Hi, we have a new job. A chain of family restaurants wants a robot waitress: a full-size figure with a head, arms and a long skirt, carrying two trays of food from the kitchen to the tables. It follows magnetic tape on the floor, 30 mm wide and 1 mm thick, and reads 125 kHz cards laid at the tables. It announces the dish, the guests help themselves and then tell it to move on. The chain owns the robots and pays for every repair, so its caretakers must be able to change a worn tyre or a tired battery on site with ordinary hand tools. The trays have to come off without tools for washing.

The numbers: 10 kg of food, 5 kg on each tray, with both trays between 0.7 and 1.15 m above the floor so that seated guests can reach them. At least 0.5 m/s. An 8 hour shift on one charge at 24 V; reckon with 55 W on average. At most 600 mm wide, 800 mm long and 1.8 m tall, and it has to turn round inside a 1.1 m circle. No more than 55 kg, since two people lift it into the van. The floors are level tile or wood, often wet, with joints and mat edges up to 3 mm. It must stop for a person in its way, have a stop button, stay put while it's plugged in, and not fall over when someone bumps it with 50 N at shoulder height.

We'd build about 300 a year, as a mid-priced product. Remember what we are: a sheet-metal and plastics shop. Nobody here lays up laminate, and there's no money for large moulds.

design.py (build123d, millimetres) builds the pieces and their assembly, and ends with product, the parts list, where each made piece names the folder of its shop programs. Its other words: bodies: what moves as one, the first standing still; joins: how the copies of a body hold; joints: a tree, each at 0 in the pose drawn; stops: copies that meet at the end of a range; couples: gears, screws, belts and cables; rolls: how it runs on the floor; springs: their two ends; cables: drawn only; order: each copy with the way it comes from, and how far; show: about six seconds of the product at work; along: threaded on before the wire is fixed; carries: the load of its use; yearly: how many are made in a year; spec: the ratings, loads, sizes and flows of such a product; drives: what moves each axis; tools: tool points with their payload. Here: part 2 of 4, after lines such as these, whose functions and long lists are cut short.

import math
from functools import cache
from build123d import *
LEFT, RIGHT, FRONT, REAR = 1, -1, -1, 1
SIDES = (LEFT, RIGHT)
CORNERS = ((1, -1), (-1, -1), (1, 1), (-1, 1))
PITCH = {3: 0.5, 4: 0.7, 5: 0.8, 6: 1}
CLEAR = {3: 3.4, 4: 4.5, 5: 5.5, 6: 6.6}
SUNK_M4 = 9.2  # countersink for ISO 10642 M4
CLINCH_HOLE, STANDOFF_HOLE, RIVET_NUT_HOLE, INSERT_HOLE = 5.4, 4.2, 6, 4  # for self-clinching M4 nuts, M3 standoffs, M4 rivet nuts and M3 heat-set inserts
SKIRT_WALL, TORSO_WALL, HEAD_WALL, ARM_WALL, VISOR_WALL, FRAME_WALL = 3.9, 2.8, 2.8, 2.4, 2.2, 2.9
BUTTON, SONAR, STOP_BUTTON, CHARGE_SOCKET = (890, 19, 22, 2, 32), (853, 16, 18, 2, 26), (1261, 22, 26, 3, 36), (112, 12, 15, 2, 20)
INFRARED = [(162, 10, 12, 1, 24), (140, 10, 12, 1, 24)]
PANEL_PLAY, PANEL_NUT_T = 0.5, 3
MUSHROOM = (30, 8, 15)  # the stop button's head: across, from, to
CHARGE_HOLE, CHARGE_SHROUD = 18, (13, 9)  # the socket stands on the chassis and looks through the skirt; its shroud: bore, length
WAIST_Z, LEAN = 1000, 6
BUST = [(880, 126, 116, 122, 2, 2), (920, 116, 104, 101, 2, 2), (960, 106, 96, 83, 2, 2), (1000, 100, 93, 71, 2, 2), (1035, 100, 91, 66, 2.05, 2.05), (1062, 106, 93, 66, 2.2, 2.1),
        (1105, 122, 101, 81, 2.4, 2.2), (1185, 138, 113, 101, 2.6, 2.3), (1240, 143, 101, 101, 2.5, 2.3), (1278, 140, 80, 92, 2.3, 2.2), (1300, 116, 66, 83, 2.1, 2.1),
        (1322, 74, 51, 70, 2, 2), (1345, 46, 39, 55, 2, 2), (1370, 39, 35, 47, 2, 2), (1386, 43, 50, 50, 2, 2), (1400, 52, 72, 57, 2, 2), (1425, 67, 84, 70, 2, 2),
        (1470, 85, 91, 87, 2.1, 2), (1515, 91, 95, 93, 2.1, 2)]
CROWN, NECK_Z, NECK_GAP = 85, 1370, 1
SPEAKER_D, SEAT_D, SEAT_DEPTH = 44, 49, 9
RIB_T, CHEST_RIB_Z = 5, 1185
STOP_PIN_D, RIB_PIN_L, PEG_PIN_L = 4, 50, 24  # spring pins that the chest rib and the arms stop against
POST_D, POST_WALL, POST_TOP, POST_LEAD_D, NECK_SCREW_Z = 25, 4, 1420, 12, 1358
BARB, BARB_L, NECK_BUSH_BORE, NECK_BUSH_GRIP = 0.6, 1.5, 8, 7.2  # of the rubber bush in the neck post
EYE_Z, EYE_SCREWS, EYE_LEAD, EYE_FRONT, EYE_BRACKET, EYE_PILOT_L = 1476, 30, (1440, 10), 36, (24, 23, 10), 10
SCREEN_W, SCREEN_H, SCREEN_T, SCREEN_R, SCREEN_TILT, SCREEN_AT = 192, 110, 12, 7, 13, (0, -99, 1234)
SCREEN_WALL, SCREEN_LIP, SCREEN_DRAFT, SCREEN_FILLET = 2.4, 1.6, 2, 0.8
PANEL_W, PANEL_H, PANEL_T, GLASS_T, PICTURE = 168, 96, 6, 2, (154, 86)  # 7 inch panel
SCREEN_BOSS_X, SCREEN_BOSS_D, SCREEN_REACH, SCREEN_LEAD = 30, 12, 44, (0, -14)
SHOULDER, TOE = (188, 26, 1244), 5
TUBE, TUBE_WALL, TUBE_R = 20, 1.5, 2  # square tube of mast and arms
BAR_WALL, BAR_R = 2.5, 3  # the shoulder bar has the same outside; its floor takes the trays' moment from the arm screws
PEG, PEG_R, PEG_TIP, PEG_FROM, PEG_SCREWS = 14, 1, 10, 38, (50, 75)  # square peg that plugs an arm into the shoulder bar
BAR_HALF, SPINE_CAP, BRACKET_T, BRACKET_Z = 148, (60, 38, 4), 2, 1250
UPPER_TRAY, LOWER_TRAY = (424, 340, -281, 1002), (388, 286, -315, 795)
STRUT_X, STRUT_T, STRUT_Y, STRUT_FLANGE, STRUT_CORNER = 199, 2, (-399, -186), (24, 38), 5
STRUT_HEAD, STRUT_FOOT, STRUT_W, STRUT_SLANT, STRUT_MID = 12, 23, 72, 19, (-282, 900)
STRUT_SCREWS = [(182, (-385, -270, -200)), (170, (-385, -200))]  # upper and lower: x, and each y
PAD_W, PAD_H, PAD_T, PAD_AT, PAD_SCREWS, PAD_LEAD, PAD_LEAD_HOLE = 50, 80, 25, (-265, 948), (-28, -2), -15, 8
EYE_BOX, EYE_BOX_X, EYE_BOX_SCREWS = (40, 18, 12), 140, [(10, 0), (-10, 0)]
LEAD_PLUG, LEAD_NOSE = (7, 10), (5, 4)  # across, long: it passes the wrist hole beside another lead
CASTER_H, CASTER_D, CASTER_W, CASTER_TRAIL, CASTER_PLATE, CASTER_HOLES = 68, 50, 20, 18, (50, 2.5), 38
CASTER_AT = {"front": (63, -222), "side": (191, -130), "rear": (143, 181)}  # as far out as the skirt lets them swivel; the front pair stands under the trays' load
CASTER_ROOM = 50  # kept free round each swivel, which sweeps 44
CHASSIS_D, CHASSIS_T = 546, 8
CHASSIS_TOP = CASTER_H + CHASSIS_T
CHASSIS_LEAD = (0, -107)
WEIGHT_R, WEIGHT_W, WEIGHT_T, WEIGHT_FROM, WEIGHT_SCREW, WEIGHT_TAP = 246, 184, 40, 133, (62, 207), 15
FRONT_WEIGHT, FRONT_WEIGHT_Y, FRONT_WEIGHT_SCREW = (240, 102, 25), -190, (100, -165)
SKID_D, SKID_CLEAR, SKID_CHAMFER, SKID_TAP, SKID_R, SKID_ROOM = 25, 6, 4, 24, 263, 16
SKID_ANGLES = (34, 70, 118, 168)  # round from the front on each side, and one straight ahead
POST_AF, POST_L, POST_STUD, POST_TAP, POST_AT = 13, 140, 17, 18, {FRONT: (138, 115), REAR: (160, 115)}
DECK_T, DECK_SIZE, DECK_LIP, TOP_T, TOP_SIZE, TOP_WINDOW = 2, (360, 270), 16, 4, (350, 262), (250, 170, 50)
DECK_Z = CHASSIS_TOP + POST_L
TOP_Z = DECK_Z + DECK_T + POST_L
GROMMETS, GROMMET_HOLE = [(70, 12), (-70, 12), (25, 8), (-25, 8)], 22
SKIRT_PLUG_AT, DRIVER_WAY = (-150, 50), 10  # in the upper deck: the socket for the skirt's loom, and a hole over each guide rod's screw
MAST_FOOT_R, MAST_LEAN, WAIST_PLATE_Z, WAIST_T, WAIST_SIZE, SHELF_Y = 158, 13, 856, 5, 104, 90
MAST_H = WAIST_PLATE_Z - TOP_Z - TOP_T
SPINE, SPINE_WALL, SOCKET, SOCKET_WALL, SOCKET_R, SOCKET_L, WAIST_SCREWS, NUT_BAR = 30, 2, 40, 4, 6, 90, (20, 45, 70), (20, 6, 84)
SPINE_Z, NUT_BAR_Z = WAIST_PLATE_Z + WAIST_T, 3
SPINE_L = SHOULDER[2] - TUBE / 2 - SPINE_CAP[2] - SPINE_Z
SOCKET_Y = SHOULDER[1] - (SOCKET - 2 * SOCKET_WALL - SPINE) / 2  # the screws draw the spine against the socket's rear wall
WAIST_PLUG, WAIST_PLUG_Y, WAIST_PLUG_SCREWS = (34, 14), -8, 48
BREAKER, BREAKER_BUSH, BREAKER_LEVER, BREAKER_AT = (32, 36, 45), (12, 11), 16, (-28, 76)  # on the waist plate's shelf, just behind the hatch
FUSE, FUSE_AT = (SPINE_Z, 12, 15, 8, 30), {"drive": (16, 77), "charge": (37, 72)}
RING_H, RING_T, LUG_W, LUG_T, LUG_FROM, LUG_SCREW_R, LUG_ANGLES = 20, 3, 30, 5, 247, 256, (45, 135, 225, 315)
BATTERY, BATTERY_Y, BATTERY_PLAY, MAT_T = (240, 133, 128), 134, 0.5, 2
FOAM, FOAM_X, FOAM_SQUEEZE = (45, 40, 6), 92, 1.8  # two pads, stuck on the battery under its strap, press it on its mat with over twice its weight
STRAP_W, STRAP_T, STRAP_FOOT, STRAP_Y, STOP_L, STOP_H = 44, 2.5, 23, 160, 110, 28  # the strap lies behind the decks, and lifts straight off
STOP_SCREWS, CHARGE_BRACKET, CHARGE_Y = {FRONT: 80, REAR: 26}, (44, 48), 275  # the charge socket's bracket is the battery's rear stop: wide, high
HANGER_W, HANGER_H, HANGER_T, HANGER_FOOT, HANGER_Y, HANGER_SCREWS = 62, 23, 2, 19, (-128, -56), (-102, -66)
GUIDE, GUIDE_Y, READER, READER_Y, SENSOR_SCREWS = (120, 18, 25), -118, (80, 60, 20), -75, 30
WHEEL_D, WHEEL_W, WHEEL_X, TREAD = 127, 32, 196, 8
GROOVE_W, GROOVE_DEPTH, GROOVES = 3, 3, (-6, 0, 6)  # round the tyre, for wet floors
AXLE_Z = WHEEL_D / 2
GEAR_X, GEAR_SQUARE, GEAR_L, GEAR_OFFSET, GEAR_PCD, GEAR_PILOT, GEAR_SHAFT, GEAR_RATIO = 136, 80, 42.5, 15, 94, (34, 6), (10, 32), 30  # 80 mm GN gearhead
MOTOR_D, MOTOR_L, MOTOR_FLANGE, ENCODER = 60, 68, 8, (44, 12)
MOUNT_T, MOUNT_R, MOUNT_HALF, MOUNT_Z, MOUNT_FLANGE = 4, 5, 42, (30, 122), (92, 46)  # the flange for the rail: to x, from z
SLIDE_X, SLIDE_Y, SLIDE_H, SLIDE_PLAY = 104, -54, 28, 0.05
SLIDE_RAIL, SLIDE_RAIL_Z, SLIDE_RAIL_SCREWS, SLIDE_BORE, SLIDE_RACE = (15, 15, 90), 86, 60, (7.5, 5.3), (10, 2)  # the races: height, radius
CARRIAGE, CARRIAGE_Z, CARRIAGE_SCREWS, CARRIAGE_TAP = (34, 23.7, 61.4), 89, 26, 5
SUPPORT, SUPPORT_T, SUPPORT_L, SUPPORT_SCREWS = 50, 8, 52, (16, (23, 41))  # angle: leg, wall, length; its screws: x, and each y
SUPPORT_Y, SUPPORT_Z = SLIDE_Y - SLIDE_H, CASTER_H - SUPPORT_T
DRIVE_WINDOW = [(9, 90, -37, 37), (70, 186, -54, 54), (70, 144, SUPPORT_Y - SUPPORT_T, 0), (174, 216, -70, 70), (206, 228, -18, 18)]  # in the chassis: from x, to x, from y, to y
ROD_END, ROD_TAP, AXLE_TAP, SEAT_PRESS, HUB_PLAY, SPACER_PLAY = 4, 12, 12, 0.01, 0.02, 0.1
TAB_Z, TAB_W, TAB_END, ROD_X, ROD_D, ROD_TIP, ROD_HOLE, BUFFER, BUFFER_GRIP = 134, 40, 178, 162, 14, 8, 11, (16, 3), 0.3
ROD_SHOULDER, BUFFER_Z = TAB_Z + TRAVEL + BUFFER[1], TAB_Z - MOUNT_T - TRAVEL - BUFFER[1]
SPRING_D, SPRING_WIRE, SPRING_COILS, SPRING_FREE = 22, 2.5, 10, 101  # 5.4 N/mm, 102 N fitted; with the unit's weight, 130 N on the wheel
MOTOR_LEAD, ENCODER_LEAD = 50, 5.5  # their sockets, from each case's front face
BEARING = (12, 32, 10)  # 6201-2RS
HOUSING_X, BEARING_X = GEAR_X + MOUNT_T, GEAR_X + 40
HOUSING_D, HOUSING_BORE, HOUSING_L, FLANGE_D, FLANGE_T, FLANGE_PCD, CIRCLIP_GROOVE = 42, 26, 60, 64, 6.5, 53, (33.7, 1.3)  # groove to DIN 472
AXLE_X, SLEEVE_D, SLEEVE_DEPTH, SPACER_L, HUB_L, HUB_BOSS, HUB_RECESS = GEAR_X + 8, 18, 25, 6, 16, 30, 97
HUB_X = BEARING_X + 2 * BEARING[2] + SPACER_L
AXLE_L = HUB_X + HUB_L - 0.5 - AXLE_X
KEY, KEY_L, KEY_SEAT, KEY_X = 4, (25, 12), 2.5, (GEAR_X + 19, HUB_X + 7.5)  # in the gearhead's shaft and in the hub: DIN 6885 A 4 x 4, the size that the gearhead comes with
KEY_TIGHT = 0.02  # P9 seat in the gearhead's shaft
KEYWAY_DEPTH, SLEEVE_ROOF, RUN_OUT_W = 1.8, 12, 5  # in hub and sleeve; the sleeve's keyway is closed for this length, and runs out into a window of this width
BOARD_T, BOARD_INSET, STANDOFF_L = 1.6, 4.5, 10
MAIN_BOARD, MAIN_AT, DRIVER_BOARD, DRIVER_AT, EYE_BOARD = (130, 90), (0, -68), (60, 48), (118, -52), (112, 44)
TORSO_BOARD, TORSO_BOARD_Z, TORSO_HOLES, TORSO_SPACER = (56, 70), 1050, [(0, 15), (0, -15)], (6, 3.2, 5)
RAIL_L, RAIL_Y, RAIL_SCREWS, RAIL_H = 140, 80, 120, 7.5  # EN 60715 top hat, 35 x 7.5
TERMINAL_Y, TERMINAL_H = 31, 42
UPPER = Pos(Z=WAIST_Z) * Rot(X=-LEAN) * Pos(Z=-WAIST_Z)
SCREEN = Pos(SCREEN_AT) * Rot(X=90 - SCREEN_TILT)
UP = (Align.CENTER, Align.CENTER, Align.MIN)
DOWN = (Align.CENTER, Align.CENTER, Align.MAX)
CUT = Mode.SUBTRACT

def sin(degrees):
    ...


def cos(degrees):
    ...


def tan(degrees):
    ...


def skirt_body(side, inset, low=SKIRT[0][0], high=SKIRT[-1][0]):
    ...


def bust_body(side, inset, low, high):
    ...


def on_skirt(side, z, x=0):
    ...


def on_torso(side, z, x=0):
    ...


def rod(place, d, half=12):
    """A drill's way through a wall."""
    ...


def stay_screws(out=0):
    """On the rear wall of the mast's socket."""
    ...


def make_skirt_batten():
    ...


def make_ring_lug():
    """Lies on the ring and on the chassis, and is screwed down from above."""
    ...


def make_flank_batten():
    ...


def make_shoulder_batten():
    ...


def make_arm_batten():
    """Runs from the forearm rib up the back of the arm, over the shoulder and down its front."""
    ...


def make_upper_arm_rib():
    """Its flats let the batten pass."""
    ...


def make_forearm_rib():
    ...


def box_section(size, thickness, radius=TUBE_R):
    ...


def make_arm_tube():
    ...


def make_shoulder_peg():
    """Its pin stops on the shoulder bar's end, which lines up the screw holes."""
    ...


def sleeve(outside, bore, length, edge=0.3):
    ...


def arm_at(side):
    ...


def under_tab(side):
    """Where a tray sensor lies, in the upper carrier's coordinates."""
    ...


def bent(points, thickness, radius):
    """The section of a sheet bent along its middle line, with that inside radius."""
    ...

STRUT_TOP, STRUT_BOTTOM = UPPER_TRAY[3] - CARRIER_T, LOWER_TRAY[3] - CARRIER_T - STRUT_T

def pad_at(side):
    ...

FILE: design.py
@cache
def make_left_strut():
    x, top, bottom = STRUT_X - STRUT_T / 2, STRUT_TOP - STRUT_T / 2, STRUT_BOTTOM + STRUT_T / 2
    section = Plane.XZ.offset(-STRUT_Y[1]) * bent([(STRUT_X - STRUT_FLANGE[0], top), (x, top), (x, bottom), (STRUT_X - STRUT_FLANGE[1], bottom)], STRUT_T, STRUT_T)
    high, low = STRUT_TOP - STRUT_HEAD, STRUT_BOTTOM + STRUT_FOOT
    with BuildPart() as strut:
        extrude(section, STRUT_Y[1] - STRUT_Y[0], dir=(0, -1, 0))
        for way, end in zip((-1, 1), STRUT_Y):
            edge = [(STRUT_MID[0] + way * STRUT_W / 2 + (z - STRUT_MID[1]) * tan(STRUT_SLANT), z) for z in (low, high)]
            with BuildSketch(Plane.YZ.offset(STRUT_X - STRUT_T - 1)) as bay:
                Polygon(*edge, (end + way * 40, high), (end + way * 40, low), align=None)
                corners = bay.vertices().filter_by(lambda v: STRUT_Y[0] < v.X < STRUT_Y[1]).sort_by(Axis.Y)
                fillet(corners[1], 18)
                fillet(bay.vertices().filter_by(lambda v: STRUT_Y[0] < v.X < STRUT_Y[1]).sort_by(Axis.Y)[0], 14)
            extrude(amount=STRUT_T + 2, dir=(1, 0, 0), mode=CUT)
        ends = strut.edges().filter_by(GeomType.LINE).filter_by(lambda e: abs(e.length - STRUT_T) < 0.01 and round(e.center().Y, 2) in STRUT_Y)
        fillet(ends.filter_by(lambda e: round(e.center().Z, 2) in (low, high) or round(STRUT_X - e.center().X, 2) in STRUT_FLANGE), STRUT_CORNER)
        for (x, places), z in zip(STRUT_SCREWS, (STRUT_TOP, STRUT_BOTTOM)):
            with Locations(*[(x, y, z) for y in places]):
                Cylinder(CLINCH_HOLE / 2, 6, mode=CUT)
        add([rod(pad_at(LEFT) * Pos(0, y), d, 3) for y, d in (*((y, CLEAR[3]) for y in PAD_SCREWS), (PAD_LEAD, PAD_LEAD_HOLE))], mode=CUT)
    return strut.part


def make_right_strut():
    return mirror(make_left_strut(), Plane.YZ)


# ---- Torso frame and mast

RIB_PIN_Z = WAIST_Z + (CHEST_RIB_Z - (RIB_T + STOP_PIN_D) / 2 - WAIST_Z - SHOULDER[1] * sin(LEAN)) / cos(LEAN)


def make_spine():
    section = box_section(SPINE, SPINE_WALL)
    with BuildPart() as spine:
        extrude(section, SPINE_L)
        with Locations(*[Pos(Z=z) * Rot(X=-90) for z in WAIST_SCREWS]):
            Cylinder(CLEAR[6] / 2, SPINE, align=UP, mode=CUT)
        with Locations(*[Pos(x, 0, TORSO_BOARD_Z + z - SPINE_Z) * Rot(X=90) for x, z in TORSO_HOLES]):
            Cylinder(3 / 2, SPINE, align=UP, mode=CUT)
        add(rod(Pos(Z=RIB_PIN_Z - SPINE_Z) * Rot(Y=90), STOP_PIN_D, SPINE), mode=CUT)
    return spine.part


def make_spine_cap():
    """Closes the spine, and gives the shoulder bar a seat with a fillet weld along each side."""
    with BuildPart() as cap:
        with BuildSketch():
            RectangleRounded(*SPINE_CAP[:2], 4)
            Circle(3, mode=CUT)  # vent
        extrude(amount=SPINE_CAP[2])
    return cap.part


def make_nut_bar():
    with BuildPart() as bar:
        Box(*NUT_BAR, align=UP)
        with Locations(*[Pos(Z=z - NUT_BAR_Z) * Rot(X=-90) for z in WAIST_SCREWS]):
            Cylinder(6 / 2, NUT_BAR[1], mode=CUT)
    return bar.part


def make_shoulder_bar():
    section = Plane.YZ * box_section(TUBE, BAR_WALL, BAR_R)
    with BuildPart() as bar:
        extrude(section, BAR_HALF, both=True)
        with Locations(*[(side * x, 0, 0) for side in SIDES for x in PEG_SCREWS]):
            Cylinder(CLEAR[6] / 2, TUBE, align=DOWN, mode=CUT)
    return bar.part


POST_FOOT = WAIST_Z + (SHOULDER[2] + TUBE / 2 - WAIST_Z) / cos(LEAN)
POST_LEAD_Z = POST_FOOT + 30


def make_neck_post():
    with BuildPart() as post:
        with Locations((0, 0, POST_TOP)):
            Cylinder(POST_D / 2, POST_TOP - POST_FOOT + 5, align=DOWN)
            Cylinder(POST_D / 2 - POST_WALL, POST_TOP - POST_FOOT + 5, align=DOWN, mode=CUT)
        split(bisect_by=Plane((0, 0, POST_FOOT), z_dir=(0, -sin(LEAN), cos(LEAN))))
        for z, d, turn in ((NECK_SCREW_Z, 4, -90), (POST_LEAD_Z, POST_LEAD_D, 90)):
            with Locations(Pos(Z=z) * Rot(X=turn)):
                Cylinder(d / 2, POST_D, align=UP, mode=CUT)
    return post.part


def make_screen_bracket():
    """Welded to the front of the shoulder bar; its face is parallel to the screen."""
    top, middle = BRACKET_Z, (SCREEN * Pos(Z=-SCREEN_REACH - BRACKET_T / 2)).position
    rise = (top - middle.Z) / cos(SCREEN_TILT)
    points = [(SHOULDER[1] - TUBE / 2, top), (middle.Y + rise * sin(SCREEN_TILT), top), (middle.Y - 12 * sin(SCREEN_TILT), middle.Z - 12 * cos(SCREEN_TILT))]
    section = Plane.YZ * bent(points, BRACKET_T, BRACKET_T)
    with BuildPart() as bracket:
        extrude(section, SCREEN_BOSS_X + 12, both=True)
        add([rod(SCREEN * Pos(side * SCREEN_BOSS_X, 0, -SCREEN_REACH), CLINCH_HOLE, 3) for side in SIDES], mode=CUT)
    return bracket.part


def make_socket():
    section = box_section(SOCKET, SOCKET_WALL, SOCKET_R)
    with BuildPart() as socket:
        extrude(section, SOCKET_L)
        with Locations(*[Pos(Z=z) * Rot(X=-90) for z in WAIST_SCREWS]):
            Cylinder(CLEAR[6] / 2, SOCKET, align=UP, mode=CUT)
        add([rod(Pos(0, -SOCKET_Y, -SPINE_Z) * place, 4) for place in stay_screws()], mode=CUT)
    return socket.part


def make_waist_plate():
    """The mast's head; its rear is the shelf for the breaker and both fuses."""
    with BuildPart() as plate:
        with BuildSketch() as outline:
            with Locations((0, -WAIST_SIZE / 2)):
                Rectangle(WAIST_SIZE, WAIST_SIZE / 2 + SHELF_Y, align=(Align.CENTER, Align.MIN))
            for end, radius in ((0, 6), (-1, 16)):
                fillet(outline.vertices().group_by(Axis.Y)[end], radius)
            with Locations(BREAKER_AT, *FUSE_AT.values()):
                Circle((FUSE[1] + PANEL_PLAY) / 2, mode=CUT)
            with Locations((0, SOCKET_Y)):
                Circle(6, mode=CUT)  # drains the socket
            with Locations((0, WAIST_PLUG_Y)):
                RectangleRounded(WAIST_PLUG[0] + 0.6, WAIST_PLUG[1] + 0.6, 0.5, mode=CUT)
        extrude(amount=WAIST_T)
        with Locations(*[(side * WAIST_PLUG_SCREWS / 2, WAIST_PLUG_Y) for side in SIDES]):
            Hole(3 / 2)
    return plate.part


UPRIGHT_L = MAST_H / cos(MAST_LEAN)


def make_upright():
    section = box_section(TUBE, TUBE_WALL)
    with BuildPart() as upright:
        extrude(Pos(Z=-5) * section, UPRIGHT_L + 10)
        for z, keep in ((0, Keep.TOP), (UPRIGHT_L, Keep.BOTTOM)):
            split(bisect_by=Plane((0, 0, z), z_dir=(sin(MAST_LEAN), 0, cos(MAST_LEAN))), keep=keep)
    return upright.part


def post_spots():
    return [(x * POST_AT[y][0], y * POST_AT[y][1]) for x, y in CORNERS]


def skirt_socket_spots():
    return [(SKIRT_PLUG_AT[0], SKIRT_PLUG_AT[1] + way * WAIST_PLUG_SCREWS / 2) for way in (FRONT, REAR)]


def make_upper_deck():
    with BuildPart() as deck:
        with BuildSketch():
            RectangleRounded(*TOP_SIZE, 15)
            RectangleRounded(*TOP_WINDOW, mode=CUT)
            with Locations(*post_spots()):
                Circle(CLEAR[6] / 2, mode=CUT)
            with PolarLocations(MAST_FOOT_R, 4, 45):
                Circle(3, mode=CUT)  # vents the uprights
            with GridLocations(2 * ROD_X, 0, 2, 1):
                Circle(DRIVER_WAY / 2, mode=CUT)
            with Locations(SKIRT_PLUG_AT):
                RectangleRounded(WAIST_PLUG[1] + 0.6, WAIST_PLUG[0] + 0.6, 0.5, mode=CUT)
        extrude(amount=TOP_T)
        with Locations(*skirt_socket_spots()):
            Hole(3 / 2)
    return deck.part


# ---- Base

def board_holes(size):
    middle = [(0, 1), (0, -1)] if size == MAIN_BOARD else []
    return [(x * (size[0] / 2 - BOARD_INSET), y * (size[1] / 2 - BOARD_INSET)) for x, y in (*CORNERS, *middle)]


def standoff_spots():
    boards = [(MAIN_BOARD, MAIN_AT), *((DRIVER_BOARD, (side * DRIVER_AT[0], DRIVER_AT[1])) for side in SIDES)]
    return [(at[0] + x, at[1] + y) for size, at in boards for x, y in board_holes(size)]


def rail_spots():
    return [(side * RAIL_SCREWS / 2, RAIL_Y) for side in SIDES]


def make_middle_deck():
    x = (DECK_SIZE[0] - DECK_T) / 2
    section = Plane.XZ * bent([(-x, DECK_LIP), (-x, DECK_T / 2), (x, DECK_T / 2), (x, DECK_LIP)], DECK_T, DECK_T)
    with BuildPart() as deck:
        extrude(section, DECK_SIZE[1] / 2, both=True)
        for spots, d in ((post_spots() + [(side * ROD_X, 0) for side in SIDES], CLEAR[6]), (standoff_spots(), STANDOFF_HOLE), (rail_spots(), CLINCH_HOLE), (GROMMETS, GROMMET_HOLE)):
            with Locations(*spots):
                Hole(d / 2)
    return deck.part


def caster_spots():
    return [(side * x, y) for x, y in CASTER_AT.values() for side in SIDES]


def caster_screw_spots():
    return [(x + u * CASTER_HOLES / 2, y + v * CASTER_HOLES / 2) for x, y in caster_spots() for u, v in CORNERS]


def battery_screw_spots():
    strap = [(side * (BATTERY[0] / 2 + STRAP_FOOT - 7), STRAP_Y) for side in SIDES]
    return strap + [(side * STOP_SCREWS[way] / 2, BATTERY_Y + way * (BATTERY[1] / 2 + BATTERY_PLAY + STRAP_FOOT - 7)) for way in (FRONT, REAR) for side in SIDES]


def hanger_spots():
    return [(side * (HANGER_W / 2 + HANGER_FOOT - 7), y) for side in SIDES for y in HANGER_SCREWS]


def support_holes():
    x, places = SUPPORT_SCREWS
    return [(side * x, y) for side in SIDES for y in places]


def support_spots():
    return [(side * SLIDE_X + x, SUPPORT_Y - y) for side in SIDES for x, y in support_holes()]


def lug_spots():
    return [(LUG_SCREW_R * cos(angle), LUG_SCREW_R * sin(angle)) for angle in LUG_ANGLES]


def weight_spots():
    return [(side * WEIGHT_SCREW[0], WEIGHT_SCREW[1]) for side in SIDES]


def skid_spots():
    return [(0, -SKID_R), *((side * SKID_R * sin(angle), -SKID_R * cos(angle)) for angle in SKID_ANGLES for side in SIDES)]


def chassis_taps():
    return [(caster_screw_spots() + battery_screw_spots() + support_spots() + lug_spots(), 5), (hanger_spots(), 4)]


def make_chassis_plate():
    with BuildPart() as plate:
        with BuildSketch():
            Circle(CHASSIS_D / 2)
        extrude(amount=CHASSIS_T)
        with BuildSketch() as windows:
            for start, end, front, back in DRIVE_WINDOW:
                with Locations(*[(side * (start + end) / 2, (front + back) / 2) for side in SIDES]):
                    Rectangle(end - start, back - front)
            fillet(windows.vertices(), 5)
        extrude(amount=CHASSIS_T, mode=CUT)
        for spots, d in (*chassis_taps(), (post_spots() + weight_spots() + front_weight_spots() + skid_spots(), CLEAR[6]), ([CHASSIS_LEAD], GROMMET_HOLE)):
            with Locations(*spots):
                Hole(d / 2)
    return plate.part


def tapped(d, depth):
    """A blind tapped hole that goes down from z = 0, with its core hole and drill point."""
    core, deep = (d - PITCH[d]) / 2, depth + 3 * PITCH[d]
    return turned([(0, 0), (d / 2, 0), (d / 2, -depth), (core, -depth), (core, -deep), (0, -deep - core / tan(59))])


def turned(profile):
    """A solid of revolution about z from points (radius, z)."""
    return Solid.revolve(Face(Wire.make_polygon([(r, 0, z) for r, z in profile])), 360, Axis.Z)


def make_counterweight():
    """Hangs from z = 0 between the rear castors, and balances the load on the trays."""
    with BuildPart() as weight:
        with BuildSketch() as outline:
            Circle(WEIGHT_R)
            with Locations((0, WEIGHT_FROM)):
                Rectangle(WEIGHT_W, WEIGHT_R, align=(Align.CENTER, Align.MIN), mode=Mode.INTERSECT)
            with Locations(*caster_spots()):
                Circle(CASTER_ROOM, mode=CUT)
            with Locations(*skid_spots()):
                Circle(SKID_ROOM, mode=CUT)
            fillet(outline.vertices(), 5)
        extrude(amount=-WEIGHT_T)
        add([Pos(spot) * tapped(6, WEIGHT_TAP) for spot in weight_spots()], mode=CUT)
    return weight.part


def front_weight_spots():
    return [(side * FRONT_WEIGHT_SCREW[0], FRONT_WEIGHT_SCREW[1]) for side in SIDES]


def make_front_weight():
    """Ballast against a bump; it lies on the chassis at z = 0, ahead of the drive, and is screwed on from below."""
    width, depth, high = FRONT_WEIGHT
    with BuildPart() as weight:
        with BuildSketch():
            with Locations((0, FRONT_WEIGHT_Y)):
                RectangleRounded(width, depth, 5)
        extrude(amount=high)
        add([Pos(spot) * FLIP * tapped(6, WEIGHT_TAP) for spot in front_weight_spots()], mode=CUT)
    return weight.part


SKID_L = CASTER_H - SKID_CLEAR


def make_skid():
    """Hangs from z = 0, just inside the hem and clear of the floor, and catches the robot if a shove or a sill tips it off its castors."""
    with BuildPart() as skid:
        Cylinder(SKID_D / 2, SKID_L, align=DOWN)
        chamfer(skid.edges().sort_by(Axis.Z)[0], SKID_CHAMFER)
        add(tapped(6, SKID_TAP), mode=CUT)
    return skid.part


POST_RELIEF = (4.6, 2)


def make_post():
    r, (relief_d, relief_w) = 6 / 2, POST_RELIEF
    with BuildPart() as post:
        with BuildSketch():
            RegularPolygon(POST_AF / 2, 6, major_radius=False)
        extrude(amount=POST_L)
        add(turned([(0, 0), (relief_d / 2, 0), (relief_d / 2, -relief_w), (r, -relief_w), (r, 0.8 - POST_STUD), (r - 0.8, -POST_STUD), (0, -POST_STUD)]))
        add(Pos(Z=POST_L) * tapped(6, POST_TAP), mode=CUT)
    return post.part


BATTERY_Z = CHASSIS_TOP + MAT_T
STRAP_Z = BATTERY_Z + BATTERY[2] + FOAM[2] - FOAM_SQUEEZE


def make_battery_mat():
    with BuildPart() as mat:
        with BuildSketch():
            RectangleRounded(BATTERY[0] - 10, BATTERY[1] - 10, 8)
        extrude(amount=MAT_T)
    return mat.part


def make_battery_pad():
    with BuildPart() as pad:
        with BuildSketch():
            RectangleRounded(*FOAM[:2], 2)
        extrude(amount=FOAM[2])
    return pad.part


def make_battery_strap():
    x, top, foot = (BATTERY[0] + STRAP_T) / 2 + BATTERY_PLAY, STRAP_Z - CHASSIS_TOP + STRAP_T / 2, BATTERY[0] / 2 + STRAP_FOOT
    section = Plane.XZ * bent([(-foot, STRAP_T / 2), (-x, STRAP_T / 2), (-x, top), (x, top), (x, STRAP_T / 2), (foot, STRAP_T / 2)], STRAP_T, STRAP_T)
    with BuildPart() as strap:
        extrude(section, STRAP_W / 2, both=True)
        with Locations(*[(side * (foot - 7), 0) for side in SIDES]):
            Hole(CLEAR[5] / 2)
    return strap.part


def make_battery_stop():
    """Its face toward the battery is y = 0."""
    section = Plane.YZ * bent([(STRAP_T / 2, STOP_H), (STRAP_T / 2, STRAP_T / 2), (STRAP_FOOT, STRAP_T / 2)], STRAP_T, STRAP_T)
    with BuildPart() as stop:
        extrude(section, STOP_L / 2, both=True)
        with Locations(*[(side * STOP_SCREWS[FRONT] / 2, STRAP_FOOT - 7) for side in SIDES]):
            Hole(CLEAR[5] / 2)
    return stop.part


BATTERY_BACK = BATTERY_Y + BATTERY[1] / 2 + BATTERY_PLAY


def make_charge_bracket():
    """A channel: its short leg, at y = 0, stops the battery, and its tall one carries the charge socket."""
    (width, high), back, half = CHARGE_BRACKET, CHARGE_Y - BATTERY_BACK, STRAP_T / 2
    section = Plane.YZ * bent([(half, STOP_H), (half, half), (back - half, half), (back - half, high)], STRAP_T, STRAP_T)
    with BuildPart() as bracket:
        extrude(section, width / 2, both=True)
        with Locations(*[(side * STOP_SCREWS[REAR] / 2, STRAP_FOOT - 7) for side in SIDES]):
            Hole(CLEAR[5] / 2)
        add(rod(Pos(0, back, CHARGE_SOCKET[0] - CHASSIS_TOP) * Rot(X=-90), CHARGE_SOCKET[1] + PANEL_PLAY), mode=CUT)
    return bracket.part


def sensor_spots():
    return [(side * SENSOR_SCREWS / 2, y) for y in (GUIDE_Y, READER_Y) for side in SIDES]


def make_sensor_hanger():
    """Aluminium; it hangs from z = 0 and holds both sensors at their height over the tape."""
    x, top, floor, foot = (HANGER_W - HANGER_T) / 2, -HANGER_T / 2, HANGER_T / 2 - HANGER_H, HANGER_W / 2 + HANGER_FOOT
    section = Plane.XZ.offset(-HANGER_Y[1]) * bent([(-foot, top), (-x, top), (-x, floor), (x, floor), (x, top), (foot, top)], HANGER_T, HANGER_T)
    with BuildPart() as hanger:
        extrude(section, HANGER_Y[1] - HANGER_Y[0], dir=(0, -1, 0))
        with Locations(*hanger_spots(), *sensor_spots()):
            Hole(CLEAR[4] / 2)
        with Locations(CHASSIS_LEAD):
            Hole(GROMMET_HOLE / 2)
    return hanger.part


# ---- Drive unit

def axle_at(side, x):
    """On the axle, with z pointing outward and x upward."""
    return Plane((side * x, 0, AXLE_Z), x_dir=(0, 0, 1), z_dir=(side, 0, 0)).location


def slide_at(side, z):
    """On the motor mount's flange, with z pointing ahead and y upward."""
    return Pos(side * SLIDE_X, SLIDE_Y, z) * Rot(X=90)


def slide_rail_spots():
    return [(0, way * SLIDE_RAIL_SCREWS / 2) for way in (1, -1)]


def carriage_spots():
    return [(x * CARRIAGE_SCREWS / 2, y * CARRIAGE_SCREWS / 2) for x, y in CORNERS]


def gear_spots():
    return [(GEAR_OFFSET + GEAR_PCD / 2 * cos(angle), GEAR_PCD / 2 * sin(angle)) for angle in range(45, 360, 90)]


def flange_spots():
    return [(FLANGE_PCD / 2 * cos(angle), FLANGE_PCD / 2 * sin(angle)) for angle in range(45, 360, 90)]


@cache
def make_left_motor_mount():
    """Carries gearhead and bearing housing; its front flange takes the slide's rail, and its top tab the spring."""
    x, y, (flange_x, flange_z) = GEAR_X + MOUNT_T / 2, SLIDE_Y + MOUNT_T / 2, MOUNT_FLANGE
    flange = Plane.XY.offset(flange_z) * bent([(x, 0), (x, y), (flange_x, y)], MOUNT_T, MOUNT_R)
    tab = Plane.XZ * bent([(x, AXLE_Z), (x, TAB_Z - MOUNT_T / 2), (TAB_END, TAB_Z - MOUNT_T / 2)], MOUNT_T, MOUNT_R)
    with BuildPart() as mount:
        with BuildSketch(Plane.YZ.offset(GEAR_X)):
            with Locations((0, sum(MOUNT_Z) / 2)):
                RectangleRounded(2 * MOUNT_HALF, MOUNT_Z[1] - MOUNT_Z[0], 5)
        extrude(amount=MOUNT_T)
        extrude(flange, MOUNT_Z[1] - flange_z, dir=(0, 0, 1))
        extrude(tab, TAB_W / 2, both=True)
        with BuildSketch(Plane(axle_at(LEFT, GEAR_X))):
            Circle(GEAR_PILOT[0] / 2 + 0.25)
            with Locations(*gear_spots()):
                Circle(CLEAR[5] / 2)
            with Locations(*flange_spots()):
                Circle(4 / 2)
        extrude(amount=MOUNT_T, mode=CUT)
        add(rod(Pos(ROD_X, 0, TAB_Z), ROD_HOLE), mode=CUT)
        add([rod(slide_at(LEFT, SLIDE_RAIL_Z) * Pos(spot), 4) for spot in slide_rail_spots()], mode=CUT)
    return mount.part


def make_right_motor_mount():
    return mirror(make_left_motor_mount(), Plane.YZ)


def carriage_holes():
    """On the inner face of the support's upright leg."""
    return [Pos(x, SUPPORT_T, CARRIAGE_Z - SUPPORT_Z + z) * Rot(X=-90) for x, z in carriage_spots()]


def make_drive_support():
    """Its foot is screwed under the chassis, so that the whole drive unit drops out; its leg bears on the window's edge, which sets the wheel straight."""
    with BuildPart() as support:
        with BuildSketch(Plane.YZ):
            Rectangle(SUPPORT, SUPPORT_T, align=Align.MIN)
            Rectangle(SUPPORT_T, SUPPORT, align=Align.MIN)
        extrude(amount=SUPPORT_L / 2, both=True)
        with Locations(*support_holes()):
            Hole(CLEAR[5] / 2)
        with Locations(*carriage_holes()):
            CounterSinkHole(CLEAR[4] / 2, SUNK_M4 / 2, counter_sink_angle=90)
    return support.part


ROD_GROOVE = (6, 0.75)  # for DIN 6799 6


def make_guide_rod():
    """Hangs from the deck at z = 0. A buffer under its shoulder ends the wheel's rise, and one on its clip ends the fall."""
    r, tip, shoulder, seat, (groove, wide) = ROD_D / 2, ROD_TIP / 2, ROD_SHOULDER - DECK_Z, BUFFER_Z - DECK_Z, ROD_GROOVE
    with BuildPart() as guide:
        add(turned([(0, 0), (r, 0), (r, shoulder), (tip, shoulder), (tip, seat), (groove / 2, seat), (groove / 2, seat - wide), (tip, seat - wide), (tip, seat - ROD_END + 0.8),
                    (tip - 0.8, seat - ROD_END), (0, seat - ROD_END)]))
        add(tapped(6, ROD_TAP), mode=CUT)
    return guide.part


def ring(outside, bore, length):
    with BuildPart() as part:
        Cylinder(outside / 2, length, align=UP)
        Cylinder(bore / 2, length, align=UP, mode=CUT)
    return part.part


def make_buffer():
    return ring(BUFFER[0], ROD_TIP - BUFFER_GRIP, BUFFER[1])


def make_spring():
    """Drawn as its envelope, at the fitted length"""
    return ring(SPRING_D, SPRING_D - 2 * SPRING_WIRE, DECK_Z - TAB_Z)


HOUSING_SEAT = BEARING_X - HOUSING_X
PILOT_DEPTH = GEAR_PILOT[1] - MOUNT_T + 1

def make_bearing_housing():
    """The outer rings of two 6201 bearings slide into an H7 seat, between its shoulder and the circlip."""
    seat, bore, pilot, body, (groove, wide) = BEARING[1] / 2, HOUSING_BORE / 2, GEAR_PILOT[0] / 2, HOUSING_D / 2, CIRCLIP_GROOVE
    clip = HOUSING_SEAT + 2 * BEARING[2]
    with BuildPart() as housing:
        add(turned([(pilot + 0.5, 0), (FLANGE_D / 2, 0), (FLANGE_D / 2, FLANGE_T), (body, FLANGE_T), (body, HOUSING_L - 0.5), (body - 0.5, HOUSING_L), (seat + 0.6, HOUSING_L),
                    (seat, HOUSING_L - 0.6), (seat, clip + wide), (groove / 2, clip + wide), (groove / 2, clip), (seat, clip), (seat, HOUSING_SEAT), (bore, HOUSING_SEAT),
                    (bore, PILOT_DEPTH), (pilot, PILOT_DEPTH), (pilot, 0.5)]))
        with Locations(*flange_spots()):
            Hole(CLEAR[4] / 2)
    return housing.part


def keyseat(z, radius, length, width=KEY):
    """A round-ended seat along z, in the +x side of a shaft."""
    with BuildSketch(Plane((radius - KEY_SEAT, 0, z), x_dir=(0, 0, 1), z_dir=(1, 0, 0))) as seat:
        SlotOverall(length, width)
    return Solid.extrude(seat.sketch.face(), (10, 0, 0))


AXLE_SLOT = KEY_X[0] + KEY_L[0] / 2 + 1 - AXLE_X
SLEEVE_KEYWAY, SLEEVE_KEYWAY_L = GEAR_SHAFT[0] / 2 + KEYWAY_DEPTH, SLEEVE_ROOF + RUN_OUT_W / 2
SEAT_END = BEARING_X + 2 * BEARING[2] - AXLE_X


def make_axle():
    """Its sleeve takes the gearhead's shaft, and shuts the key in; the wheel's weight goes into the two bearings."""
    sleeve_r, seat, r, bore, shoulder = SLEEVE_D / 2, (BEARING[0] + SEAT_PRESS) / 2, (BEARING[0] - HUB_PLAY) / 2, GEAR_SHAFT[0] / 2, BEARING_X - AXLE_X
    with BuildPart() as axle:
        add(turned([(bore + 0.5, 0), (sleeve_r, 0), (sleeve_r, shoulder), (seat, shoulder), (seat, SEAT_END), (r, SEAT_END + 1), (r, AXLE_L - 0.6), (r - 0.6, AXLE_L), (0, AXLE_L),
                    (0, SLEEVE_DEPTH + 1 + bore / tan(59)), (bore, SLEEVE_DEPTH + 1), (bore, 0.5)]))
        add(Pos(Z=AXLE_L) * tapped(5, AXLE_TAP), mode=CUT)
        add([keyseat(KEY_X[1] - AXLE_X, BEARING[0] / 2, KEY_L[1]), keyseat((SLEEVE_ROOF + AXLE_SLOT) / 2, bore + 1, AXLE_SLOT - SLEEVE_ROOF, RUN_OUT_W)], mode=CUT)
        Box(SLEEVE_KEYWAY, KEY, SLEEVE_KEYWAY_L, align=(Align.MIN, Align.CENTER, Align.MIN), mode=CUT)
    return axle.part


def make_wheel_spacer():
    return sleeve(SLEEVE_D, BEARING[0] + SPACER_PLAY, SPACER_L)


HUB_D = WHEEL_D - 2 * TREAD
HUB_RIM = (WHEEL_X - WHEEL_W / 2 - HUB_X, WHEEL_X + WHEEL_W / 2 - HUB_X)
HUB_KEYWAY = BEARING[0] / 2 + KEYWAY_DEPTH


def make_wheel_hub():
    rim, bore, (inner, outer) = HUB_D / 2, BEARING[0] / 2, HUB_RIM
    with BuildPart() as hub:
        add(turned([(bore + 0.5, 0), (HUB_RECESS / 2, 0), (HUB_RECESS / 2, inner), (rim, inner), (rim, outer - 1), (rim - 1, outer), (HUB_BOSS / 2, outer),
                    (HUB_BOSS / 2, HUB_L), (bore, HUB_L), (bore, 0.5)]))
        Box(HUB_KEYWAY, KEY, HUB_L, align=(Align.MIN, Align.CENTER, Align.MIN), mode=CUT)
    return hub.part


def make_tyre():
    with BuildPart() as tyre:
        Cylinder(WHEEL_D / 2, WHEEL_W)
        fillet(tyre.edges().filter_by(GeomType.CIRCLE), 5)
        Cylinder(HUB_D / 2 + 0.05, WHEEL_W, mode=CUT)
        add([Pos(Z=z - GROOVE_W / 2) * ring(WHEEL_D + 2, WHEEL_D - 2 * GROOVE_DEPTH, GROOVE_W) for z in GROOVES], mode=CUT)
    return tyre.part


# ---- Boards

def board(size, holes):
    with BuildPart() as bare:
        with BuildSketch():
            Rectangle(*size)
            with Locations(*holes):
                Circle(3.2 / 2, mode=CUT)
        extrude(amount=BOARD_T)
    return bare.part


EYE_HOLES = [(0, way * EYE_SCREWS / 2) for way in (1, -1)]


def make_main_board():
    return board(MAIN_BOARD, board_holes(MAIN_BOARD))


def make_driver_board():
    return board(DRIVER_BOARD, board_holes(DRIVER_BOARD))


def make_torso_board():
    return board(TORSO_BOARD, TORSO_HOLES)


def make_eye_board():
    return board(EYE_BOARD, EYE_HOLES)


# ---- Bought parts

def with_socket(profile, key, top, depth):
    with BuildPart() as screw:
        add(turned(profile))
        with BuildSketch(Plane.XY.offset(top)):
            RegularPolygon(key / 2, 6, major_radius=False)
        extrude(amount=-depth, mode=CUT)
    return screw.part


def shank(d, length):
    return [(0, -length), (0.4 * d, -length), (d / 2, 0.1 * d - length)]


@cache
def cap_screw(d, length):
    head, key = {3: (5.5, 2.5), 4: (7, 3), 5: (8.5, 4), 6: (10, 5)}[d]
    return with_socket([*shank(d, length), (d / 2, 0), (head / 2, 0), (head / 2, 0.9 * d), (head / 2 - 0.1 * d, d), (0, d)], key, d, 0.55 * d)


@cache
def button_screw(d, length):
    head, key, high = {4: 7.6, 5: 9.5}[d], {4: 2.5, 5: 3}[d], 0.55 * d
    return with_socket([*shank(d, length), (d / 2, 0), (head / 2, 0), (head / 2, 0.15 * high), (0.4 * head, 0.6 * high), (0.22 * head, high), (0, high)], key, high, 0.6 * high)


@cache
def sunk_screw(length):
    return with_socket([*shank(4, length), (2, -2.48), (4.48, 0), (0, 0)], 2.5, 0, 1.6)


def pan_head(profile, head):
    with BuildPart() as screw:
        add(turned([*profile, (head / 2, 0), (head / 2, 1.2), (1.7, 2.4), (0, 2.4)]))
        with Locations((0, 0, 2.4)):
            Box(3, 0.7, 1.4, align=DOWN, mode=CUT)
            Box(0.7, 3, 1.4, align=DOWN, mode=CUT)
    return screw.part


@cache
def tapping_screw(length):
    return pan_head([(0, -length), (0.3, -length), (1.45, 2.3 - length), (1.45, 0)], 5.5)


@cache
def pan_screw(length):
    return pan_head([*shank(3, length), (1.5, 0)], 5.6)


@cache
def lock_nut(d):
    across, body, collar, high = {5: (8, 4.7, 7.5, 6.2), 6: (10, 5.2, 9.4, 7)}[d]
    with BuildPart() as nut:
        with BuildSketch():
            RegularPolygon(across / 2, 6, major_radius=False)
        extrude(amount=body)
        Cylinder(collar / 2, high, align=UP)
        chamfer(nut.edges().group_by(Axis.Z)[-1], 0.6)
        Cylinder(d / 2, high, align=UP, mode=CUT)
    return nut.part


def make_insert():
    return turned([(1.5, -3), (INSERT_HOLE / 2, -3), (INSERT_HOLE / 2, 0), (1.5, 0)])


def make_clinch_nut():
    return turned([(2, -0.9), (CLINCH_HOLE / 2, -0.9), (CLINCH_HOLE / 2, 0), (3.95, 0), (3.95, 2), (2, 2)])


def make_rivet_nut():
    """Without the bulge that setting raises behind the wall"""
    return turned([(2, -10), (RIVET_NUT_HOLE / 2, -10), (RIVET_NUT_HOLE / 2, 0), (4.5, 0), (4.5, 1), (2, 1)])


def e_clip(groove, outside, thickness):
    with BuildPart() as clip:
        Cylinder(outside / 2, thickness, align=UP)
        Cylinder(groove / 2, thickness, align=UP, mode=CUT)
        Box(outside, 0.84 * groove, thickness, align=(Align.MIN, Align.CENTER, Align.MIN), mode=CUT)
    return clip.part


def spring_pin(length):
    with BuildPart() as pin:
        add(sleeve(STOP_PIN_D, STOP_PIN_D - 1.6, length))
        Box(STOP_PIN_D, 0.3, length, align=(Align.MIN, Align.CENTER, Align.MIN), mode=CUT)
    return pin.part


def make_circlip():
    with BuildPart() as clip:
        add(ring(CIRCLIP_GROOVE[0] - 0.1, 27.5, 1.2))
        Box(20, 8, 1.2, align=(Align.MIN, Align.CENTER, Align.MIN), mode=CUT)
    return clip.part


def slide_section(play=0):
    """The rail's outline, with a ball race in each flank."""
    (width, height, length), (race_z, race_r) = SLIDE_RAIL, SLIDE_RACE
    with BuildSketch(Plane.XZ) as section:
        Rectangle(width + 2 * play, height + play, align=(Align.CENTER, Align.MIN))
        with Locations(*[(side * width / 2, race_z) for side in SIDES]):
            Circle(race_r - play, mode=CUT)
    return section.sketch


def make_slide_rail():
    section = slide_section()
    with BuildPart() as rail:
        extrude(section, SLIDE_RAIL[2] / 2, both=True)
        with Locations(*[(x, y, SLIDE_RAIL[1]) for x, y in slide_rail_spots()]):
            CounterBoreHole(CLEAR[4] / 2, SLIDE_BORE[0] / 2, SLIDE_BORE[1])
    return rail.part


def make_carriage():
    (width, height, length), section = CARRIAGE, slide_section(SLIDE_PLAY)
    with BuildPart() as carriage:
        add(Pos(Z=SLIDE_H) * block(width, length, height, 1, carriage_spots(), 4, CARRIAGE_TAP, Align.MAX))
        extrude(section, length, both=True, mode=CUT)
    return carriage.part


def make_key(length):
    with BuildPart() as key:
        with BuildSketch(Plane.YZ):
            SlotOverall(length, KEY, rotation=90)
        extrude(amount=KEY)
    return key.part


def grommet(panel):
    r = GROMMET_HOLE / 2
    return turned([(r - 3, -2), (r + 1, -2), (r + 2, 0), (r, 0), (r, panel), (r + 3, panel), (r + 2, panel + 2), (r - 3, panel + 2)])


def lead_bush(hole, grip, bore):
    """Its flange lies on z = 0, and its barb springs out behind the wall."""
    r, tip = hole / 2, -grip - BARB_L
    return turned([(bore / 2, tip), (r - 0.5, tip), (r + BARB, -grip), (r, -grip), (r, 0), (r + 1.5, 0), (r + 1.5, 1.5), (bore / 2, 1.5)])


def make_gearhead():
    with BuildPart() as case:
        with BuildSketch():
            with Locations((GEAR_OFFSET, 0)):
                RectangleRounded(GEAR_SQUARE, GEAR_SQUARE, 6)
        extrude(amount=-GEAR_L)
        Cylinder(GEAR_PILOT[0] / 2 - 0.02, GEAR_PILOT[1], align=UP)
        Cylinder(GEAR_SHAFT[0] / 2 + 0.03, 2 * (GEAR_L - 6), mode=CUT)
        with Locations((0, 0, -18)):
            Cylinder(20, 12.2, mode=CUT)
        with Locations((GEAR_OFFSET, 0, -GEAR_L)):
            Cylinder(3.1, GEAR_L - 22, align=UP, mode=CUT)
        with Locations(*gear_spots()):
            Cylinder(CLEAR[5] / 2, GEAR_L, align=DOWN, mode=CUT)
    return case.part


def make_gear_shaft():
    r = GEAR_SHAFT[0] / 2 - 0.01
    with BuildPart() as shaft:
        add(turned([(0, -29), (r, -29), (r, -24), (11.5, -24), (11.5, -12), (r, -12), (r, GEAR_SHAFT[1] - 0.3), (r - 0.3, GEAR_SHAFT[1]), (0, GEAR_SHAFT[1])]))
        add(keyseat(KEY_X[0] - GEAR_X, GEAR_SHAFT[0] / 2, KEY_L[0], KEY - KEY_TIGHT), mode=CUT)
    return shaft.part


MOTOR_SOCKET, ENCODER_SOCKET = Pos(MOTOR_D / 2, 0, -MOTOR_LEAD) * Rot(Y=90), Pos(ENCODER[0] / 2, 0, -ENCODER_LEAD) * Rot(Y=90)


def make_motor():
    with BuildPart() as case:
        with BuildSketch():
            RectangleRounded(GEAR_SQUARE, GEAR_SQUARE, 6)
            with PolarLocations(GEAR_PCD / 2, 4, 45):
                Circle(CLEAR[5] / 2, mode=CUT)
        extrude(amount=-MOTOR_FLANGE)
        Cylinder(MOTOR_D / 2, MOTOR_L, align=DOWN)
        fillet(case.edges().group_by(Axis.Z)[0], 3)
        with Locations((0, 0, -10)):
            Cylinder(19.5, MOTOR_L - 18, align=DOWN, mode=CUT)
        Cylinder(3.03, MOTOR_L, align=DOWN, mode=CUT)
        add(MOTOR_SOCKET * make_lead_plug(), mode=CUT)
    return case.part


def make_rotor():
    """Pinion shaft, armature, commutator and the encoder's magnet ring."""
    end = -MOTOR_L
    return turned([(0, GEAR_L - 14), (3, GEAR_L - 14), (3, -10.2), (19, -10.2), (19, end + 20), (9, end + 20), (9, end + 8.2), (3, end + 8.2), (3, end - 3), (10, end - 3), (10, end - 7), (0, end - 7)])


def make_encoder():
    d, length = ENCODER
    with BuildPart() as cap:
        add(turned([(d / 2, 0), (d / 2, 2 - length), (d / 2 - 2, -length), (0, -length), (0, 2 - length), (d / 2 - 5, 2 - length), (d / 2 - 5, 0)]))
        add(ENCODER_SOCKET * make_lead_plug(), mode=CUT)
    return cap.part


def make_caster_plate():
    size, thickness = CASTER_PLATE
    with BuildPart() as plate:
        with BuildSketch():
            RectangleRounded(size, size, 5)
            with GridLocations(CASTER_HOLES, CASTER_HOLES, 2, 2):
                Circle(CLEAR[5] / 2, mode=CUT)
        extrude(amount=-thickness)
        add(turned([(0, -thickness), (17, -thickness), (17, -7), (4, -7), (4, -10.2), (8, -10.2), (8, -12), (0, -12)]))
    return plate.part


def make_caster_fork():
    axle_z, half = CASTER_D / 2 - CASTER_H, CASTER_W / 2 + 0.5
    with BuildPart() as fork:
        with Locations((0, 0, -7.1)):
            Cylinder(19, 3, align=DOWN)
            Cylinder(4.05, 3, align=DOWN, mode=CUT)
        for x in (half, -half - 2):
            with BuildSketch(Plane.YZ.offset(x)):
                Polygon((-14, -9), (14, -9), (CASTER_TRAIL + 7, axle_z), (CASTER_TRAIL - 6, axle_z - 3), align=None)
                with Locations((CASTER_TRAIL, axle_z)):
                    Circle(7.5)
            extrude(amount=2, dir=(1, 0, 0))
        with Locations((0, CASTER_TRAIL, axle_z)):
            Cylinder(3, 2 * half + 7, rotation=(0, 90, 0))
    return fork.part


def make_caster_wheel():
    with BuildPart() as wheel:
        Cylinder(CASTER_D / 2, CASTER_W)
        fillet(wheel.edges().filter_by(GeomType.CIRCLE), 4)
        Cylinder(3.05, CASTER_W, mode=CUT)
    return wheel.part


def block(length, width, height, radius, holes=(), d=4, depth=8, align=Align.MIN):
    """A unit in a plain case, with tapped holes in the face at z = 0."""
    way = 1 if align == Align.MIN else -1
    with BuildPart() as unit:
        with BuildSketch():
            RectangleRounded(length, width, radius)
        extrude(amount=way * height)
        for spot in holes:
            with Locations(spot):
                Cylinder(d / 2, depth, align=(Align.CENTER, Align.CENTER, align), mode=CUT)
    return unit.part


def make_battery():
    with BuildPart() as pack:
        Box(*BATTERY, align=UP)
        fillet(pack.edges(), 3)
        with Locations(*[(x, -BATTERY[1] / 2, BATTERY[2] - 30) for x in (-25, 25)]):
            Box(16, 8, 9, align=(Align.CENTER, Align.MAX, Align.CENTER))  # keyed power and charge sockets
    return pack.part


def make_rail():
    with BuildPart() as rail:
        with BuildSketch(Plane.YZ):
            half = [(12.5, 1), (12.5, RAIL_H), (17.5, RAIL_H), (17.5, RAIL_H - 1), (13.5, RAIL_H - 1), (13.5, 0)]
            Polygon(*half, *[(-y, z) for y, z in reversed(half)], align=None)
        extrude(amount=RAIL_L / 2, both=True)
        with Locations(*[(side * RAIL_SCREWS / 2, 0) for side in SIDES]):
            Hole(CLEAR[4] / 2)
    return rail.part


def rail_unit(width, height):
    """A modular device on the rail's top, with a hook under each lip."""
    with BuildPart() as unit:
        with BuildSketch(Plane.YZ):
            half = [(17.6, 0), (17.6, -1.1), (16.9, -1.1), (16.9, -1.6), (18.5, -4), (40, -4), (40, TERMINAL_H), (22.5, TERMINAL_H), (22.5, height - 6), (6, height - 6), (4, height)]
            Polygon(*half, *[(-y, z) for y, z in reversed(half)], align=None)
        extrude(amount=width / 2 - 0.1, both=True)
    return unit.part


def fitting(z, barrel, flange, high, length):
    """A panel button, sensor or socket: its flange lies on z = 0, with a ring round its face."""
    r = flange / 2
    return turned([(0, -length), (barrel / 2 - 1, -length), (barrel / 2, 1 - length), (barrel / 2, 0), (r, 0), (r, high / 2), (r - high / 2, high),
                   (0.72 * r, high), (0.72 * r, high - 0.6), (0.62 * r, high - 0.6), (0.62 * r, high), (0, high)])


def make_stop_button():
    across, low, high = MUSHROOM
    with BuildPart() as button:
        with Locations((0, 0, low)):
            Cylinder(across / 2, high - low, align=UP)
        fillet(button.edges().sort_by(Axis.Z)[-1], 4)
        Cylinder(7, low, align=UP)
        add(fitting(*STOP_BUTTON))
    return button.part


def make_charge_socket():
    with BuildPart() as socket:
        add([fitting(*CHARGE_SOCKET), ring(CHARGE_SOCKET[2], *CHARGE_SHROUD)])
    return socket.part


def make_breaker():
    """Its case hangs from z = 0, under the panel."""
    d, length = BREAKER_BUSH
    with BuildPart() as breaker:
        add(block(*BREAKER, 2, align=Align.MAX))
        Cylinder(d / 2, length, align=UP)
        with Locations(Pos(Z=length - 2) * Rot(X=10)):
            Cone(2, 3, BREAKER_LEVER, align=UP)
    return breaker.part


def nut_size(barrel):
    return barrel + 3


def panel_nut(barrel):
    with BuildPart() as nut:
        with BuildSketch():
            RegularPolygon(nut_size(barrel) / 2, 6, major_radius=False)
            Circle(barrel / 2, mode=CUT)
        extrude(amount=-PANEL_NUT_T)
    return nut.part


def depths(place, body, radius, step):
    """How far under a place the body's skin lies, round a circle."""
    spots = [place * Pos(radius * cos(angle), radius * sin(angle), 1) for angle in range(0, 360, step)]
    return [min((hit[0] - spot.position).length for hit in body.find_intersection_points(Axis(spot))) - 1 for spot in spots]


def head_seat(place, outside, hole, head):
    """Where a flange or a screw's head meets the shell's curved outside."""
    return place * Pos(Z=0.03 - min(depths(place, outside, hole / 2, 45) + depths(place, outside, head / 2, 45)))


def flange_seat(place, outside, size):
    return head_seat(place, outside, size[1] + PANEL_PLAY, size[2])


def nut_seat(place, inside, barrel):
    """Where a nut, run up the barrel, meets the shell's curved inside."""
    return place * Pos(Z=-0.03 - max(depths(place, inside, nut_size(barrel) / 2 / cos(30), 60)))


def make_waist_socket():
    with BuildPart() as socket:
        with BuildSketch():
            RectangleRounded(WAIST_PLUG_SCREWS + 9, WAIST_PLUG[1] + 3, 3)
            with GridLocations(WAIST_PLUG_SCREWS, 0, 2, 1):
                Circle(CLEAR[3] / 2, mode=CUT)
        extrude(amount=2.5)
        Box(*WAIST_PLUG, 20)
        with Locations((0, 0, 10)):
            Box(WAIST_PLUG[0] - 3, WAIST_PLUG[1] - 3, 8, align=DOWN, mode=CUT)
        with BuildSketch(Plane.YZ), Locations((-WAIST_PLUG[1] / 2, 6)):
            Polygon((0, 2.5), (-0.7, 0), (0, 0), align=None)  # catch
        extrude(amount=3, both=True)
    return socket.part


def make_waist_plug():
    with BuildPart() as plug:
        Box(*WAIST_PLUG, 14, align=UP)
        Box(WAIST_PLUG[0] - 3, WAIST_PLUG[1] - 3, 7.5, align=DOWN)
        with BuildSketch(Plane.YZ), Locations((-WAIST_PLUG[1] / 2, 0)):
            Polygon((0, 13), (-2.2, 13), (-2.2, -6), (-1, -6), (-0.1, -4.1), (-1, -4.1), (-1, 10), (0, 10), align=None)  # latch
        extrude(amount=3, both=True)
    return plug.part


def make_speaker():
    r = SPEAKER_D / 2
    return turned([(0, -4), (6, -5), (r - 3, 0), (r, 0), (r, -3), (r - 2, -3), (11, -11), (13, -11), (13, -19), (0, -19)])


def make_lead_plug():
    """Its shoulder lies on z = 0, and the bead on its nose snaps into a unit's socket."""
    (d, length), (nose, reach) = LEAD_PLUG, LEAD_NOSE
    return turned([(0, -reach), (nose / 2 - 0.3, -reach), (nose / 2 + 0.4, 1.5 - reach), (nose / 2, 1.8 - reach), (nose / 2, 0), (d / 2, 0), (d / 2, length - 2), (d / 2 - 1, length), (0, length)])


FLIP = Rot(X=180)
PANEL_SOCKET, PAD_SOCKET, SENSOR_SOCKET = Pos(SCREEN_LEAD) * FLIP, Pos(0, PAD_LEAD) * FLIP, Pos(X=-EYE_BOX[0] / 2) * Rot(Y=-90)


def make_panel():
    with BuildPart() as panel:
        with BuildSketch():
            RectangleRounded(PANEL_W, PANEL_H, 2)
        extrude(amount=PANEL_T)
        with BuildSketch(Plane.XY.offset(PANEL_T)):
            RectangleRounded(SCREEN_W - 2 * SCREEN_LIP - 0.6, SCREEN_H - 2 * SCREEN_LIP - 0.6, SCREEN_R - SCREEN_LIP)
        extrude(amount=-GLASS_T)
        with Locations((0, 0, PANEL_T)):
            Box(*PICTURE, 1, align=DOWN, mode=CUT)
        add(PANEL_SOCKET * make_lead_plug(), mode=CUT)
    return panel.part


def make_pad():
    with BuildPart() as pad:
        add(block(PAD_W, PAD_H, PAD_T - 2, 3, [(0, y) for y in PAD_SCREWS], 3, 7))
        add(PAD_SOCKET * make_lead_plug(), mode=CUT)
    return pad.part


def make_tray_sensor():
    """Tapped right through, so that it mounts either way up."""
    with BuildPart() as box:
        with BuildSketch():
            RectangleRounded(*EYE_BOX[:2], 2)
            with Locations(*EYE_BOX_SCREWS):
                Circle(4 / 2, mode=CUT)
        extrude(amount=EYE_BOX[2] / 2, both=True)
        with Locations(*[Pos(x, -EYE_BOX[1] / 2) * Rot(X=90) for x in (-5, 5)]):
            Cylinder(3.5, 2, mode=CUT)
        add(SENSOR_SOCKET * make_lead_plug(), mode=CUT)
    return box.part


# ---- Places

DECK_TOP = DECK_Z + DECK_T
RAIL_TOP = DECK_TOP + RAIL_H
EYES = UPPER * Pos(0, -EYE_FRONT, EYE_Z) * Rot(X=90)
JUNCTION = Pos(0, SHOULDER[1] - SPINE / 2 - TORSO_SPACER[2], TORSO_BOARD_Z) * Rot(X=90)
CHARGE = Pos(0, CHARGE_Y, CHARGE_SOCKET[0]) * Rot(X=-90)
SKIRT_SOCKET = Pos(*SKIRT_PLUG_AT, TOP_Z + TOP_T) * Rot(Z=-90)
HANDS = ("left", "right")
CASTERS = [f"{pair} {hand}" for pair in CASTER_AT for hand in HANDS]


def at(spots, z, turn=Location()):
    return [Pos(x, y, z) * turn for x, y in spots]


def on_axles(x, spots=((0, 0),), z=0):
    return [axle_at(side, x) * Pos(u, v, z) for side in SIDES for u, v in spots]


def on_slides(z, spots=((0, 0),), out=0):
    return [slide_at(side, z) * Pos(u, v, out) for side in SIDES for u, v in spots]


def motor_plug_at(side):
    return axle_at(side, GEAR_X - GEAR_L) * Pos(X=GEAR_OFFSET) * MOTOR_SOCKET


def encoder_plug_at(side):
    return axle_at(side, GEAR_X - GEAR_L - MOTOR_L) * Pos(X=GEAR_OFFSET) * ENCODER_SOCKET


def facing(side):
    """Turns a piece of the left side over for the right."""
    return Rot(Y=0 if side == LEFT else 180)


def tray_sensor_at(side):
    return Pos(Z=UPPER_TRAY[3]) * under_tab(side) * Pos(Z=-EYE_BOX[2] / 2) * facing(side)


if __name__ == "__main__":
    motor_axis = [(GEAR_OFFSET, 0)]
    sensor_holes = [(side * SENSOR_SCREWS / 2, 0) for side in SIDES]
    button, stop = on_skirt(FRONT, BUTTON[0]), on_torso(REAR, STOP_BUTTON[0])
    infrared = [on_skirt(FRONT, eye[0]) for eye in INFRARED]
    front, rear, back = skirt_body(FRONT, 0), skirt_body(REAR, 0), bust_body(REAR, 0, BUST[0][0], NECK_Z + 20)
    front_inside = skirt_body(FRONT, SKIRT_WALL)
    caster_plate, caster_fork, caster_wheel, post, clinch_nut = make_caster_plate(), make_caster_fork(), make_caster_wheel(), make_post(), make_clinch_nut()
    support, housing, axle, hub, tyre = make_drive_support(), make_bearing_housing(), make_axle(), make_wheel_hub(), make_tyre()
    gearhead, motor, upright, batten, lug, standoff = make_gearhead(), make_motor(), make_upright(), make_skirt_batten(), make_ring_lug(), ring(STANDOFF_HOLE, 3, STANDOFF_L)
    arm_tube, peg, upper_rib, fore_rib = make_arm_tube(), make_shoulder_peg(), make_upper_arm_rib(), make_forearm_rib()
    flank_batten, shoulder_batten, arm_batten, lead_plug = make_flank_batten(), make_shoulder_batten(), make_arm_batten(), make_lead_plug()
    bearings = [place * Pos(Z=k * BEARING[2]) for place in on_axles(BEARING_X) for k in (0, 1)]
    arms = [arm_at(side) for side in SIDES]
    peg_z = SHOULDER[2] - (TUBE - 2 * BAR_WALL - PEG) / 2

    assembly = Compound(children=[
        Pos(Z=CASTER_H) * make_chassis_plate(),  # Chassis plate-1
        Pos(*CHASSIS_LEAD, CASTER_H) * grommet(CHASSIS_T),  # Chassis grommet-1
        *[place * caster_plate for place in at(caster_spots(), CASTER_H)],  # Caster plate
        *[place * caster_fork for place in at(caster_spots(), CASTER_H)],  # Caster fork
        *[place * caster_wheel for place in at(caster_spots(), CASTER_D / 2, Pos(Y=CASTER_TRAIL) * Rot(Y=90))],  # Caster wheel
        *[place * button_screw(5, 10) for place in at(caster_screw_spots(), CASTER_H - CASTER_PLATE[1], FLIP)],  # Caster screw
        Pos(Z=CASTER_H) * make_counterweight(),  # Counterweight-1
        *[place * cap_screw(6, 20) for place in at(weight_spots(), CHASSIS_TOP)],  # Weight screw
        Pos(Z=CHASSIS_TOP) * make_front_weight(),  # Front weight-1
        *[place * cap_screw(6, 20) for place in at(front_weight_spots(), CASTER_H, FLIP)],  # Front weight screw
        *[place * make_skid() for place in at(skid_spots(), CASTER_H)],  # Skid
        *[place * cap_screw(6, 30) for place in at(skid_spots(), CHASSIS_TOP)],  # Skid screw
        Pos(Z=CASTER_H) * make_sensor_hanger(),  # Sensor hanger-1
        *[place * button_screw(4, 10) for place in at(hanger_spots(), CASTER_H - HANGER_T, FLIP)],  # Hanger screw
